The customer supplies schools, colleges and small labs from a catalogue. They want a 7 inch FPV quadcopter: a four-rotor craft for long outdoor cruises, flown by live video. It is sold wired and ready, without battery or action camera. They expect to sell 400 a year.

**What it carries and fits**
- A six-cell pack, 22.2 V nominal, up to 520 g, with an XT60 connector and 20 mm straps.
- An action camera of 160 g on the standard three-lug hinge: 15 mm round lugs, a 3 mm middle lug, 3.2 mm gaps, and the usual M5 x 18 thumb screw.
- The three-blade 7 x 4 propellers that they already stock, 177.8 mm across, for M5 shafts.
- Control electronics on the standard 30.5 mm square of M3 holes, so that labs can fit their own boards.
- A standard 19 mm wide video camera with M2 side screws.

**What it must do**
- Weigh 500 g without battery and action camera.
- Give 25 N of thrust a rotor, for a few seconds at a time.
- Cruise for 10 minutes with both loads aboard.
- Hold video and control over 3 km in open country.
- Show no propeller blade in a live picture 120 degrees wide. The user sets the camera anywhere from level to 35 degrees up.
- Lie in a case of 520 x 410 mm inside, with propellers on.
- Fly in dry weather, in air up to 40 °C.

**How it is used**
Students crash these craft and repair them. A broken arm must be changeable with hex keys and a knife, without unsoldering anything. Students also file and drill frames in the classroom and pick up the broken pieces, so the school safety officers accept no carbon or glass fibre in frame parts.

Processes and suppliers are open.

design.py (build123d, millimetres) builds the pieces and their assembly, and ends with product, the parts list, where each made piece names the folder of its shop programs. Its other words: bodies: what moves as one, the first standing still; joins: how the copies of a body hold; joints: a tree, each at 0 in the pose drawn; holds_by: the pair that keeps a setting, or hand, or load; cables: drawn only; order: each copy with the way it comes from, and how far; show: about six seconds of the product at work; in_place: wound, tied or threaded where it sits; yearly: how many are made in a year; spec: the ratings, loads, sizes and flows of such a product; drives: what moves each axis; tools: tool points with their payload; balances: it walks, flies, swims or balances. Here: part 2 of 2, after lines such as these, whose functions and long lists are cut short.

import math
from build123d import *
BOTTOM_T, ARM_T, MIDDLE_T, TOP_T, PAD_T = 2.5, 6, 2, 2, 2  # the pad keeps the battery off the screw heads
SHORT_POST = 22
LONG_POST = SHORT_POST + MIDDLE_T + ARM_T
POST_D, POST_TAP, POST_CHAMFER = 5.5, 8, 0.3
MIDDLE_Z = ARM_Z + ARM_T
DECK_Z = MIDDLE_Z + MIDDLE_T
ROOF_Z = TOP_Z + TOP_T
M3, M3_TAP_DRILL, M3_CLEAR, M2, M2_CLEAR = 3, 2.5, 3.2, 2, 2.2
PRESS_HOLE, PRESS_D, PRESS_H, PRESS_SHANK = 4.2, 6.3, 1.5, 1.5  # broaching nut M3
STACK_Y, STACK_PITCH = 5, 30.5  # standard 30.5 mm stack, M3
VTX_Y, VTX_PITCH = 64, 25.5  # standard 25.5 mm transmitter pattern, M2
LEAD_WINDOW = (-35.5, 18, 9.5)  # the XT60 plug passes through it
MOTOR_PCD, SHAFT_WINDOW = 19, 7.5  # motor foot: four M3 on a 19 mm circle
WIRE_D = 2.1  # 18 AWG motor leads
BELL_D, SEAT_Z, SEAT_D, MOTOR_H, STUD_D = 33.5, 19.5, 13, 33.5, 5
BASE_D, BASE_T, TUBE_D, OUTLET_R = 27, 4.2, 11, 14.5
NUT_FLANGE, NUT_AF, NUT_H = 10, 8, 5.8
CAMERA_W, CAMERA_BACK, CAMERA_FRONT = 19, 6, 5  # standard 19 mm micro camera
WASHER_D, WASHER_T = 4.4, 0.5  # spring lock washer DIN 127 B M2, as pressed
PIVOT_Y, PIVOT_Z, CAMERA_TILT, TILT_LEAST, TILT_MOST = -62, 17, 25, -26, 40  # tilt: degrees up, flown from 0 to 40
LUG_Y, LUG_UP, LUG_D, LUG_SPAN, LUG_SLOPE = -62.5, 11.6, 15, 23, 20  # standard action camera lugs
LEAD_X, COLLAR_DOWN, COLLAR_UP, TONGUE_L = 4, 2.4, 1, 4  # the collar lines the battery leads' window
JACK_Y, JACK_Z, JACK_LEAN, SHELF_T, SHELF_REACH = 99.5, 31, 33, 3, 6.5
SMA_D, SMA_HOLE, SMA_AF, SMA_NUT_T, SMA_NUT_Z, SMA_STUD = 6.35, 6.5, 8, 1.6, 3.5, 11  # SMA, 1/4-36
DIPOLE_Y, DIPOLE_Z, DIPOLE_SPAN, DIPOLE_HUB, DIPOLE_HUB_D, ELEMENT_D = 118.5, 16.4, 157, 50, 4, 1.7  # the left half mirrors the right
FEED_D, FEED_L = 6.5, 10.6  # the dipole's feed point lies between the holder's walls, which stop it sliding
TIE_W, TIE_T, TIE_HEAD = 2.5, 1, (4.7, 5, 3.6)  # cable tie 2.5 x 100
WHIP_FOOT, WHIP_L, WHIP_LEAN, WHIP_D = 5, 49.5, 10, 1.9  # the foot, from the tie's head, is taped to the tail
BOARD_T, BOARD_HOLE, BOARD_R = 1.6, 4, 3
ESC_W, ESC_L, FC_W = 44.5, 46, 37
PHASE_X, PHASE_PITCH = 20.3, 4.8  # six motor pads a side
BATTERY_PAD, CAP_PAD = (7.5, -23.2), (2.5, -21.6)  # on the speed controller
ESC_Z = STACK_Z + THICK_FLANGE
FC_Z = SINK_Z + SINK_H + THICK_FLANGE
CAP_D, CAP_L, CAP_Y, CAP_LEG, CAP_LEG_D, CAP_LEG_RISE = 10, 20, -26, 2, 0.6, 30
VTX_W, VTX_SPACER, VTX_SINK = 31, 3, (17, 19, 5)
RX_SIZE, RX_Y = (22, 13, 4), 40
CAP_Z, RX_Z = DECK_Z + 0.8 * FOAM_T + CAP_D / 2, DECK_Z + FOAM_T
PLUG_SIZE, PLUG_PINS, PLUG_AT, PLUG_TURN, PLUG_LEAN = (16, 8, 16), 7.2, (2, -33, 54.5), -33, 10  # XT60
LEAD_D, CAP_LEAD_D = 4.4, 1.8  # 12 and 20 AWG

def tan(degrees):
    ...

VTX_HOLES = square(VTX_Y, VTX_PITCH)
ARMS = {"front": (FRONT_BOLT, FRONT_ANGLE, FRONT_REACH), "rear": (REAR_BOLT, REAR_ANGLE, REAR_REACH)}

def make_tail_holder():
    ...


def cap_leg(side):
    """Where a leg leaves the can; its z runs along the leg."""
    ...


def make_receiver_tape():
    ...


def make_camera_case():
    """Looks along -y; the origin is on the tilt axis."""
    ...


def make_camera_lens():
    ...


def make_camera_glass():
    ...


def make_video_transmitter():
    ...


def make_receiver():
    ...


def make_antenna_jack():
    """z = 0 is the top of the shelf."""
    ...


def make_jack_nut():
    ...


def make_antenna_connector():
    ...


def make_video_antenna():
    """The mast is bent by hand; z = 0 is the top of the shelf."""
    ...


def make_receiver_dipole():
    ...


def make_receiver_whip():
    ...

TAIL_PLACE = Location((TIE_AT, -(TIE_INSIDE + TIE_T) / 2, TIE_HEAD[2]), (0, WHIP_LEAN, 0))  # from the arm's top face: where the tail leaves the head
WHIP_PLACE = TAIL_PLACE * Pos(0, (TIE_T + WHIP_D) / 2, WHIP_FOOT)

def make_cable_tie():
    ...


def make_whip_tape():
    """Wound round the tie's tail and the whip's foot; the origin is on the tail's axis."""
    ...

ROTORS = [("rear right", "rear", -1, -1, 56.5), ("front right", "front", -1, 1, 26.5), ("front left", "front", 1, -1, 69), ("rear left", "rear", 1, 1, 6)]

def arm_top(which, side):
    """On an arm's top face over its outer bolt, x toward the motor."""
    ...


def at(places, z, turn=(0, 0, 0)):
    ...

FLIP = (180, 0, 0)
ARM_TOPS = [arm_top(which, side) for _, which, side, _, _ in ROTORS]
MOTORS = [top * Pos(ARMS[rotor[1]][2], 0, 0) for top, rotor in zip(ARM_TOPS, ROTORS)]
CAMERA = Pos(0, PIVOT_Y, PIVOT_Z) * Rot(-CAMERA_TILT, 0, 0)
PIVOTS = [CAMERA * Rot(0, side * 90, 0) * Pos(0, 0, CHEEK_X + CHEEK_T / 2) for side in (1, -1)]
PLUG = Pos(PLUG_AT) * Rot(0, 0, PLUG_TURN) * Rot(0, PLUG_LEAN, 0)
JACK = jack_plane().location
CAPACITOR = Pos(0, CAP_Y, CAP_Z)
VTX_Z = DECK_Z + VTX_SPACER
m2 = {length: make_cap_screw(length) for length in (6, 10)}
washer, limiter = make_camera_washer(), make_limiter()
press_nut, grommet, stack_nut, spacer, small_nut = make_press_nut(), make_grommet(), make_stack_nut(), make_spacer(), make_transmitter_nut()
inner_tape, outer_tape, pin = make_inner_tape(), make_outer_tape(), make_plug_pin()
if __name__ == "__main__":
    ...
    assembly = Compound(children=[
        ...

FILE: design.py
        CAMERA * make_camera_case(),  # Camera case-1
        CAMERA * make_camera_lens(),  # Camera lens-1
        CAMERA * make_camera_glass(),  # Camera glass-1
        *[place * washer for place in PIVOTS],  # Camera washer
        *[place * Pos(0, 0, WASHER_T) * m2[6] for place in PIVOTS],  # Camera screw
        Pos(0, VTX_Y, VTX_Z) * make_video_transmitter(),  # Video transmitter-1
        *[place * spacer for place in at(VTX_HOLES, DECK_Z)],  # Transmitter spacer
        *[place * m2[10] for place in at(VTX_HOLES, MIDDLE_Z, FLIP)],  # Transmitter screw
        *[place * small_nut for place in at(VTX_HOLES, VTX_Z + BOARD_T)],  # Transmitter nut
        Pos(0, RX_Y, DECK_Z) * make_receiver_tape(),  # Receiver tape-1
        Pos(0, RX_Y, RX_Z) * make_receiver(),  # Receiver-1
        Pos(0, 0, DECK_Z) * make_tail_holder(),  # Tail holder-1
        JACK * make_antenna_jack(),  # Antenna jack-1
        JACK * make_jack_nut(),  # Jack nut-1
        JACK * make_antenna_connector(),  # Video antenna connector-1
        JACK * make_video_antenna(),  # Video antenna-1
        Pos(0, DIPOLE_Y, DIPOLE_Z) * make_receiver_dipole(),  # Receiver dipole antenna-1
        arm_top("front", 1) * make_cable_tie(),  # Cable tie-1
        arm_top("front", 1) * WHIP_PLACE * make_receiver_whip(),  # Receiver whip antenna-1
        arm_top("front", 1) * TAIL_PLACE * Pos(0, 0, WHIP_FOOT) * make_whip_tape(),  # Whip tape-1
        *[top * inner_tape for top in ARM_TOPS],  # Inner arm tape
        *[top * outer_tape for top in ARM_TOPS],  # Outer arm tape
    ])


# ================================================================ wiring
PHASE_YS = [(k - 2.5) * PHASE_PITCH for k in range(6)]  # on the speed controller, front to rear
ESC_TOP, FC_TOP = ESC_Z + BOARD_T, FC_Z + BOARD_T
CORE_D, SH_PITCH = 0.8, 1
SOCKET_UP, SOCKET_IN, SIDE_SOCKET_X = 1.4, 3, 8  # JST SH: height of the wires, depth of the plug, place of the two under the flight controller
BEND, LEAD_SLANT, LEAD_LANE, LEAD_RISE = 3.1, 40, 23, 12.4  # radius of a bend in diameters; motor leads: angle at the pad, x of the inner one, where they leave the arm


def cable(d, finish, *corners, end_on="frame"):
    """A cable that runs straight from corner to corner, and round each of them in an arc."""
    spots = [Vector(p) for p in corners]
    ways = [(b - a).normalized() for a, b in zip(spots, spots[1:])]
    through = [(spots[0], ways[0])]
    for corner, before, after in zip(spots[1:], ways, ways[1:]):
        half = before.get_angle(after) / 2
        leg = BEND * d * tan(half)
        crown = corner + (after - before).normalized() * leg * tan(half / 2)
        through += [(corner - before * leg, before), (crown, (before + after).normalized()), (corner + after * leg, after)]
    return {"d": d, "finish": finish, "through": [["frame", list(p), list(way)] for p, way in through] + [[end_on, list(spots[-1]), list(ways[-1])]]}


def cores(colours, *corners, end_on="frame"):
    """The 28 AWG wires of a JST SH lead, side by side at its pitch."""
    return [cable(CORE_D, f"{colour} silicone", *[Vector(p) + (SH_PITCH * (k - (len(colours) - 1) / 2), 0, 0) for p in corners], end_on=end_on)
            for k, colour in enumerate(colours)]


def point(place, x, y, z):
    return (place * Pos(x, y, z)).position


def direction(place, x, y, z):
    return point(place, x, y, z) - place.position


def motor_lead(which, side, k):
    """Lead k (0 to 2, from the front) runs along the arm, climbs past the press nut and along the stack, and ends on top of its pad."""
    top, across, level = arm_top(which, 1), (k - 1) * WIRE_D, ESC_TOP + WIRE_D / 2
    if which == "front":
        pad, lane, toward, rise, turn_y = STACK_Y + PHASE_YS[k], LEAD_LANE + 2.2 * k, 1, LEAD_RISE + 0.6 * (k - 1), -24.3 + 1.2 * k
    else:
        pad, lane, toward, rise, turn_y = STACK_Y + PHASE_YS[3 + k], LEAD_LANE + 2.2 * (2 - k), -1, LEAD_RISE, 52.4 + k
    corners = [point(top, ARMS[which][2] - OUTLET_R, across, WIRE_D / 2), point(top, rise, across, WIRE_D / 2), (lane, turn_y, level),
               (lane, pad - toward * (lane - PHASE_X) / tan(LEAD_SLANT), level), (PHASE_X, pad, level)]
    return cable(WIRE_D, "black silicone", *[(side * x, y, z) for x, y, z in corners])


def battery_lead(side, finish):
    """From its pad, past the capacitor, up through the lashing and the collar to the plug."""
    x, y, pin = side * LEAD_X, LEAD_WINDOW[0], side * PLUG_PINS / 2
    return cable(LEAD_D, finish, (side * BATTERY_PAD[0], STACK_Y + BATTERY_PAD[1], ESC_TOP + LEAD_D / 2), (x + side * 0.2, y - 0.9, 26), (x - side * 0.2, y, ROOF_Z + 4.5),
                 point(PLUG, pin, 0, -4.5), point(PLUG, pin, 0, 0))


def capacitor_lead(side, finish):
    """An arch of stranded wire, so that the board can float while the can stays on the deck."""
    leg = CAPACITOR * cap_leg(side).location
    return cable(CAP_LEAD_D, finish, point(leg, 0, 0, CAP_LEG), point(leg, 0, 0, CAP_LEG + 3.5), (side * CAP_PAD[0], STACK_Y + CAP_PAD[1], ESC_TOP + CAP_LEAD_D / 2))


FC_BACK, VTX_TOP = STACK_Y + FC_W / 2, VTX_Z + BOARD_T
RX_TOP, COAX_Z, WHIP_ARM = RX_Z + RX_SIZE[2], DECK_Z + 0.8, arm_top("front", 1)

# Rails and who they feed:
#   battery 22.2 V (25.2 V full), 60 A lasting, 170 A in bursts: XT60 plug, two 12 AWG leads, capacitor, speed controller
#   each motor, 42 A peak: its own three-phase bridge on the speed controller, three 18 AWG leads; position from the back EMF's zero crossings, braking by the bridge
#   battery, 1 A: eight-way harness to the flight controller, with ground, four throttle signals, current and telemetry
#   9 V, 1 A, converter on the flight controller: video transmitter, five-way lead with video, video ground and control
#   5 V, 1 A, converter on the flight controller: camera (three-way lead), receiver (four-way lead)
#   3.3 V, 0.3 A, regulator on each board: processors, gyro, barometer, overlay chip
#   There is no fuse: the bridges' processors read the battery's current and cut it back to 60 A after a burst, and the flight controller warns the pilot.
#   The speed controller is cooled by the slipstream over its heat sink and its underside, and bears full throttle for a few seconds at a time.
#   There is no stop button on board: the pilot's arming switch, or loss of the link, cuts all four bridges.
cables = [
    *[motor_lead(which, side, k) for _, which, side, _, _ in ROTORS for k in range(3)],
    battery_lead(-1, "red silicone"),
    battery_lead(1, "black silicone"),
    capacitor_lead(-1, "red silicone"),
    capacitor_lead(1, "black silicone"),
    # harness between the boards
    *cores(["green", "yellow", *["white"] * 4, "red", "black"], (0, STACK_Y + ESC_L / 2 - SOCKET_IN, ESC_TOP + SOCKET_UP),
           (0, 32.5, ESC_TOP + SOCKET_UP), (0, 32.5, FC_TOP + SOCKET_UP), (0, FC_BACK - SOCKET_IN, FC_TOP + SOCKET_UP)),
    # camera, over the capacitor
    *cores(["red", "black", "yellow"], (0, STACK_Y - FC_W / 2 + SOCKET_IN, FC_TOP + SOCKET_UP), (0, -48.6, 25.5),
           point(CAMERA, 0, CAMERA_BACK + 6.4, 5), point(CAMERA, 0, CAMERA_BACK + 2, 5), end_on="camera"),
    # video transmitter
    *cores(["red", "black", "yellow", "black", "green"], (SIDE_SOCKET_X, FC_BACK - SOCKET_IN, FC_Z - SOCKET_UP), (SIDE_SOCKET_X, 30, FC_Z - SOCKET_UP),
           (5, 44, VTX_TOP + 1.9), (5, VTX_Y - VTX_W / 2, VTX_TOP + 1.5)),
    # receiver
    *cores(["red", "black", "white", "yellow"], (-SIDE_SOCKET_X, FC_BACK - SOCKET_IN, FC_Z - SOCKET_UP), (-SIDE_SOCKET_X, 35.5, FC_Z - SOCKET_UP), (-7.5, RX_Y - 1, RX_TOP)),
    # video pigtail
    cable(1.6, "black plastic", (0, VTX_Y + VTX_W / 2 - 3, VTX_TOP + 1.8), point(JACK, 0, 0, -SHELF_T - 12), point(JACK, 0, 0, -SHELF_T - 6)),
    # coaxial lead to the dipole, over the transmitter and under the jack
    cable(1.1, "grey plastic", (-3, RX_Y + 2, RX_TOP), (-3.5, 49, 23.2), (-3.5, 78, 23.2), (-3, 90, DIPOLE_Z), (0, 108, DIPOLE_Z), (0, DIPOLE_Y - FEED_D / 2, DIPOLE_Z)),
    # coaxial lead to the whip, under the speed controller and over the tie's head
    cable(1.1, "grey plastic", (7, RX_Y - RX_SIZE[1] / 2, RX_Z + 1), (7, 32, RX_Z + 1), (7.5, 28, COAX_Z), (9.5, -22, COAX_Z), (23, -36.5, COAX_Z),
          point(WHIP_ARM, 1, -5, MIDDLE_T + 0.8), point(WHIP_ARM, 4.5, -4.7, TIE_HEAD[2] + 0.7), point(WHIP_ARM * WHIP_PLACE, 0, 0, 0.7 - WHIP_FOOT), point(WHIP_ARM * WHIP_PLACE, 0, 0, 0)),
]


# ================================================================ product
def copies(name, *numbers):
    return [f"{name}-{n}" for n in numbers]


def every(name, count):
    return copies(name, *range(1, count + 1))


def thread(male, d, pitch, start, end):
    return {"male": male, "d": d, "pitch": pitch, "from": list(start), "to": list(end)}


def made(folder, material, finish, **more):
    return {"folder": folder, "material": material, "finish": finish, **more}


def bought(name, material, finish, grams, **more):
    return {"bought": name, "material": material, "finish": finish, "grams": grams, **more}


def post_threads(length):
    return [thread(False, M3, 0.5, (0, 0, 0), (0, 0, POST_TAP)), thread(False, M3, 0.5, (0, 0, length), (0, 0, length - POST_TAP))]


def put(what, way, travel):
    return {"put": what, "from": list(way), "travel": travel}


def motor_fixed(n):
    return [f"Motor base-{n}", f"Motor stator-{n}", f"Motor windings-{n}", *copies("Motor bearing outer ring", n, n + 4)]


def motor_turning(n):
    return [*[f"Motor {part}-{n}" for part in ("bell", "flux ring", "magnets", "shaft", "shaft screw")], *copies("Motor bearing inner ring", n, n + 4)]


MOTOR = "brushless outrunner motor 2807, 1300 KV, 6S, 42 A, shaft M5"
FPV_CAMERA = "FPV micro camera 19 mm, 5 V 0.6 W"
XT60 = "XT60 battery plug, male, 60 A"
MAST = "5.8 GHz circular video antenna, long mast, SMA"
PIGTAIL = "SMA bulkhead jack with MMCX pigtail"
PLATE, ARM = ("phenolic laminate", "#23262b plastic"), ("aluminium 7075-T6", "black anodised")
CABLE_TIE = bought("cable tie 2.5 x 100, nylon, 80 N", "PA6", "black plastic", 0.2, flexible=True)
PROPELLERS = ["Propeller CW-1", "Propeller CCW-1", "Propeller CW-2", "Propeller CCW-2"]
ABOVE, BELOW, ALONG_JACK, ALONG_WHIP = (0, 0, 1), (0, 0, -1), direction(JACK, 0, 0, 1), direction(WHIP_ARM * WHIP_PLACE, 0, 0, 1)
FULL_SPEED = 21500 * 6  # degrees a second
THRUST = 25  # N a rotor


def spin(turns):
    return {f"{name} rotor": hand * 360 * turns for name, _, _, hand, _ in ROTORS}


product = {
    "name": "7 inch FPV quadcopter",
    "yearly": 400,
    "pieces": {
        "Bottom plate": made("bottom_plate", *PLATE),
        "Middle plate": made("middle_plate", *PLATE),
        "Top plate": made("top_plate", *PLATE),
        "Front arm": made("front_arm", *ARM),
        "Rear arm": made("rear_arm", *ARM),
        "Camera plate": made("camera_plate", *PLATE),
        "Battery pad": made("battery_pad", "rubber EPDM", "#2b3340 rubber"),
        "Short post": made("short_post", "aluminium 6061-T6", "black anodised", threads=post_threads(SHORT_POST)),
        "Long post": made("long_post", "aluminium 6061-T6", "black anodised", threads=post_threads(LONG_POST)),
        "Action camera mount": made("action_camera_mount", "TPU", "#1c1e24 plastic"),
        "Tail holder": made("tail_holder", "TPU", "#3a3d40 plastic"),
        "Speed controller board": made("speed_controller_board", "FR4", "black plastic"),
        "Flight controller board": made("flight_controller_board", "FR4", "black plastic"),
        "Heat sink": made("heat_sink", "aluminium 6061-T6", "black anodised"),
        "Thermal pad": made("thermal_pad", "silicone", "grey silicone"),
        # The frame's M3 screws go into posts and press nuts with medium thread lock.
        "Press nut": bought("broaching nut M3 for laminate, knurled shank 1.5 long, for a 4.2 hole", "steel", "zinc steel", 0.35,
                            threads=[thread(False, M3, 0.5, (0, 0, -PRESS_SHANK), (0, 0, PRESS_H))]),
        "Compression limiter": bought("headed compression limiter M3, 5 x 2, head 7 x 1", "aluminium 6061-T6", "black anodised", 0.15),
        "Mount nut": {"bought": "ISO4032 M5"},
        "Arm screw": {"bought": "ISO7380 M3x12", "finish": "black steel"},
        "Stack screw": {"bought": "ISO7380 M3x30", "finish": "black steel"},
        "Root screw": {"bought": "ISO7380 M3x16", "finish": "black steel"},
        "Post screw": {"bought": "ISO7380 M3x8", "finish": "black steel"},
        "Top screw": {"bought": "ISO7380 M3x8", "finish": "gold"},
        "Mount screw": {"bought": "ISO7380 M3x10", "finish": "gold"},
        "Motor screw with thread lock": {"bought": "ISO7380 M3x10", "finish": "black steel"},
        "Stack lock nut": {"bought": "ISO10511 M3"},
        "Camera screw": {"bought": "ISO4762 M2x6", "finish": "black steel"},
        "Camera washer": bought("spring lock washer M2, DIN 127 B", "spring steel", "black steel", 0.04),
        "Transmitter screw": {"bought": "ISO4762 M2x10", "finish": "black steel"},
        "Transmitter nut": {"bought": "ISO10511 M2"},
        "Transmitter spacer": bought("round spacer M2 x 3, bore 2.2, outside 4, nylon", "PA6", "black plastic", 0.03),
        "Motor base": bought(MOTOR, "aluminium 7075", "black anodised", 5.5,
                             threads=[thread(False, M3, 0.5, hole.position, hole.position + (0, 0, BASE_T)) for hole in PolarLocations(MOTOR_PCD / 2, 4, 45)]),
        "Motor stator": bought(MOTOR, "electrical steel", "dark grey steel", 11),
        "Motor windings": bought(MOTOR, "copper", "#b3202c paint", 9),
        "Motor bearing outer ring": bought(MOTOR, "bearing steel", "steel", 0.6),
        "Motor bearing inner ring": bought(MOTOR, "bearing steel", "steel", 0.3),
        "Motor bell": bought(MOTOR, "aluminium 7075", "black anodised", 3),
        "Motor flux ring": bought(MOTOR, "steel", "black paint", 7),
        "Motor magnets": bought(MOTOR, "neodymium", "nickel", 7.5),
        "Motor shaft": bought(MOTOR, "stainless steel 420", "stainless steel", 3, threads=[thread(True, STUD_D, 0.8, (0, 0, SEAT_Z), (0, 0, MOTOR_H))]),
        "Motor shaft screw": bought(MOTOR, "steel", "steel", 0.3),
        "Propeller CW": bought("three-blade propeller 7 x 4, clockwise, for an M5 shaft", "PC", "#7d8791 plastic", 7),
        "Propeller CCW": bought("three-blade propeller 7 x 4, anticlockwise, for an M5 shaft", "PC", "#7d8791 plastic", 7),
        "Propeller lock nut": bought("flanged nylon-insert lock nut M5, aluminium", "aluminium 7075", "black anodised", 0.8,
                                     threads=[thread(False, STUD_D, 0.8, (0, 0, 0), (0, 0, NUT_H))]),
        "Grommet": bought("silicone stack grommet M3, for a 4 mm hole", "silicone", "red silicone", 0.15, flexible=True),
        "Capacitor": bought("low-ESR electrolytic capacitor 1000 uF 35 V, 10 x 20", "aluminium", "black plastic", 2.8),
        "Battery plug": bought(XT60, "PA6", "#f2c21b plastic", 1.5),
        "Battery plug pin": bought(XT60, "brass", "gold", 1),
        "Camera case": bought(FPV_CAMERA, "ABS", "#b81c26 plastic", 3.2,
                              threads=[thread(False, M2, 0.4, (side * CAMERA_W / 2, 0, 0), (side * (CAMERA_W / 2 - 4), 0, 0)) for side in (1, -1)]),
        "Camera lens": bought(FPV_CAMERA, "aluminium", "#4a4d4c paint", 2.4),
        "Camera glass": bought(FPV_CAMERA, "glass", "#10141c plastic", 0.3),
        "Video transmitter": bought("5.8 GHz video transmitter module, 7 to 26 V, 5 W, holes 25.5", "FR4 and aluminium", "red anodised", 9),
        "Receiver": bought("868 MHz diversity radio receiver module, 5 V 0.5 W, sleeved", "FR4", "black plastic", 2),
        "Antenna jack": bought(PIGTAIL, "brass", "gold", 3, threads=[thread(True, SMA_D, 0.706, (0, 0, -SHELF_T), (0, 0, SMA_STUD - SHELF_T))]),
        "Jack nut": bought("SMA panel nut 1/4-36", "brass", "gold", 0.3, threads=[thread(False, SMA_D, 0.706, (0, 0, 0), (0, 0, SMA_NUT_T))]),
        "Video antenna connector": bought(MAST, "brass", "#e3dcb4 metal", 3, threads=[thread(False, SMA_D, 0.706, (0, 0, SMA_NUT_Z), (0, 0, SMA_STUD - SHELF_T))]),
        "Video antenna": bought(MAST, "coaxial cable in plastic", "black plastic", 8),
        "Receiver dipole antenna": bought("868 MHz T dipole antenna, U.FL lead", "wire in TPE", "#2a2c2e plastic", 3.4),
        "Receiver whip antenna": bought("868 MHz sleeved whip antenna, U.FL lead", "wire in TPE", "black plastic", 1),
        "Cable tie": CABLE_TIE,
        "Lead tie": CABLE_TIE,
        "Whip tape": bought("cloth harness tape, 16 wide, slit to 8", "fabric", "#17181c fabric", 0.03, flexible=True),
        "Capacitor tape": bought("double-sided foam tape, 1.5 thick", "foam", "black foam", 0.03),
        "Receiver tape": bought("double-sided foam tape, 1.5 thick, 20 wide", "foam", "black foam", 0.1),
        "Inner arm tape": bought("cloth harness tape, 16 wide", "fabric", "#17181c fabric", 0.2, flexible=True),
        "Outer arm tape": bought("cloth harness tape, 16 wide", "fabric", "#17181c fabric", 0.2, flexible=True),
    },
    "bodies": {
        "frame": ["Bottom plate-1"],
        **{f"{rotor[0]} propeller": [*motor_turning(n), PROPELLERS[n - 1], f"Propeller lock nut-{n}"] for n, rotor in enumerate(ROTORS, 1)},
        "camera": ["Camera case-1", "Camera lens-1", "Camera glass-1", *every("Camera screw", 2), *every("Camera washer", 2)],
    },
    "joins": [
        *[[nut, "Middle plate-1", "press"] for nut in every("Press nut", 8)],
        ["Battery pad-1", "Top plate-1", "glue"],  # pad and tapes are self-adhesive
        *[[f"{unit} tape-1", other, "glue"] for unit in ("Receiver", "Capacitor") for other in (f"{unit}-1", "Middle plate-1")],
        ["Thermal pad-1", "Heat sink-1", "glue"],  # by its adhesive face; the stack's nuts press it on to the transistors
        ["Mount nut-1", "Action camera mount-1", "press"],
        ["Lead tie-1", "Action camera mount-1", "tie"],  # a pull on the plug ends here, not at the solder pads
        ["Receiver dipole antenna-1", "Tail holder-1", "snap"],
        ["Cable tie-1", "Front arm-1", "tie"],
        *[["Whip tape-1", other, "glue"] for other in ("Cable tie-1", "Receiver whip antenna-1")],
        *[[f"{kind} arm tape-{n}", arm_copy, "glue"] for kind in ("Inner", "Outer") for n, arm_copy in enumerate(["Rear arm-2", "Front arm-2", "Front arm-1", "Rear arm-1"], 1)],
    ],
    "joints": [
        *[{"name": f"{rotor[0]} rotor", "type": "hinge", "on": "frame", "moves": f"{rotor[0]} propeller", "at": list(motor.position), "axis": [0, 0, 1]}
          for rotor, motor in zip(ROTORS, MOTORS)],
        {"name": "camera tilt", "type": "hinge", "on": "frame", "moves": "camera", "at": [0, PIVOT_Y, PIVOT_Z], "axis": [-1, 0, 0],
         "range": [TILT_LEAST - CAMERA_TILT, TILT_MOST - CAMERA_TILT], "holds_by": ["Camera case-1", "Camera plate-1"]},  # set with the screws slack, then clamped
    ],
    # 7.3 mN m an ampere: 19 A lasting, 42 A peak
    "drives": [{"joint": f"{rotor[0]} rotor", "by": [f"Motor stator-{n}", f"Motor magnets-{n}"], "rated": 0.14, "peak": 0.3, "speed": FULL_SPEED}
               for n, rotor in enumerate(ROTORS, 1)],
    # The action camera brings the other half of its hinge, and the battery its straps.
    "tools": [{"on": "Action camera mount-1", "at": [0, LUG_Y, ROOF_Z + LUG_UP], "payload_kg": 0.16},
              {"on": "Battery pad-1", "at": [0, 45, ROOF_Z + PAD_T], "payload_kg": 0.52}],
    "balances": True,
    "cables": cables,
    "order": [
        {"put": ["Bottom plate-1"]},
        put(every("Root screw", 4), BELOW, 20),  # the plate then lies on their heads, and their shanks locate the arms and the middle deck
        put(every("Front arm", 2) + every("Rear arm", 2), ABOVE, 20),
        {"group": "middle deck", "steps": [
            {"put": ["Middle plate-1"]},
            put(every("Press nut", 8), ABOVE, 10),
            put(every("Transmitter screw", 4), BELOW, 15),
            put(every("Transmitter spacer", 4), ABOVE, 15),
            put(["Video transmitter-1"], ABOVE, 15),
            put(every("Transmitter nut", 4), ABOVE, 15)]},
        put(["@middle deck"], ABOVE, 30),
        put(copies("Short post", 1, 2, 3, 4), ABOVE, 35),  # spun on by their knurl; the frame now holds together
        put(every("Arm screw", 4) + every("Stack screw", 4), BELOW, 35),
        put(every("Post screw", 4), BELOW, 20),
        put(copies("Short post", 5, 6) + every("Long post", 2), ABOVE, 35),
        *[put(motor_fixed(n) + motor_turning(n), ABOVE, 20) for n in range(1, 5)],
        put(every("Motor screw with thread lock", 16), BELOW, 15),
        put(["Receiver tape-1", "Capacitor tape-1"], ABOVE, 30),
        put(["Receiver-1", "Capacitor-1"], ABOVE, 30),
        {"group": "speed controller", "steps": [{"put": ["Speed controller board-1"]}, put(copies("Grommet", 1, 2, 3, 4), ABOVE, 10)]},
        put(["@speed controller"], ABOVE, 30),
        put(["Battery plug-1", *every("Battery plug pin", 2)], ABOVE, 20),  # motor, battery and capacitor leads are now soldered, all from above
        {"group": "heat sink", "steps": [{"put": ["Heat sink-1"]}, put(["Thermal pad-1"], BELOW, 10)]},
        put(["@heat sink"], ABOVE, 20),
        {"group": "flight controller", "steps": [{"put": ["Flight controller board-1"]}, put(copies("Grommet", 5, 6, 7, 8), ABOVE, 10)]},
        put(["@flight controller"], ABOVE, 20),
        put(every("Stack lock nut", 4), ABOVE, 12),
        {"group": "camera cage", "steps": [
            {"put": ["Camera case-1", "Camera lens-1", "Camera glass-1"]},
            put(["Camera plate-1"], (1, 0, 0), 10), put(["Camera washer-1"], (1, 0, 0), 10), put(["Camera screw-1"], (1, 0, 0), 10),
            put(["Camera plate-2"], (-1, 0, 0), 10), put(["Camera washer-2"], (-1, 0, 0), 10), put(["Camera screw-2"], (-1, 0, 0), 10)]},
        put(["@camera cage"], ABOVE, 40),
        {"group": "tail", "steps": [
            {"put": ["Tail holder-1"]},
            put(["Antenna jack-1"], -ALONG_JACK, 25),
            put(["Jack nut-1"], ALONG_JACK, 15),
            put(["Receiver dipole antenna-1"], BELOW, 12)]},
        put(["@tail"], ABOVE, 30),
        {"put": every("Inner arm tape", 4) + every("Outer arm tape", 4), "in_place": "wound"},
        {"put": ["Cable tie-1"], "in_place": "tied"},
        put(["Receiver whip antenna-1"], ALONG_WHIP, 15),
        {"put": ["Whip tape-1"], "in_place": "wound"},
        put(["Top plate-1"], ABOVE, 10),  # the plug is first threaded through its window
        put(every("Top screw", 4), ABOVE, 12),
        put(["Battery pad-1"], ABOVE, 10),
        {"group": "mount", "steps": [
            {"put": ["Action camera mount-1"]}, put(["Mount nut-1"], (1, 0, 0), 10), put(every("Compression limiter", 4), ABOVE, 10)]},
        put(["@mount"], ABOVE, 10),
        put(every("Mount screw", 4), ABOVE, 15),
        {"put": ["Lead tie-1"], "in_place": "tied"},
        put(["Video antenna connector-1", "Video antenna-1"], ALONG_JACK, 15),
        put(PROPELLERS, ABOVE, 20),
        put(every("Propeller lock nut", 4), ABOVE, 15),  # 0.8 N m: the hub grips the bell's toothed seat
    ],
    "show": [
        {"move": {"camera tilt": -CAMERA_TILT}, "seconds": 0.7},
        {"move": {"camera tilt": TILT_MOST - CAMERA_TILT}, "seconds": 0.8},
        {"move": spin(2), "seconds": 1.5, "steady": True},
        {"move": spin(10), "seconds": 3, "steady": True},
    ],
    "spec": {
        "grams": 500,
        "volts": 22.2,
        "use": "outdoor",
        "mates": [["Middle plate-1", "holes 30.5"]],
        "loads": [{"on": f"Motor base-{n}", "newtons": THRUST, "way": [0, 0, 1]} for n in range(1, 5)]
        + [{"on": "Battery pad-1", "newtons": 45, "way": [0, 0, -1]}, {"on": "Action camera mount-1", "newtons": 14, "way": [0, 0, -1]}],
    },
}
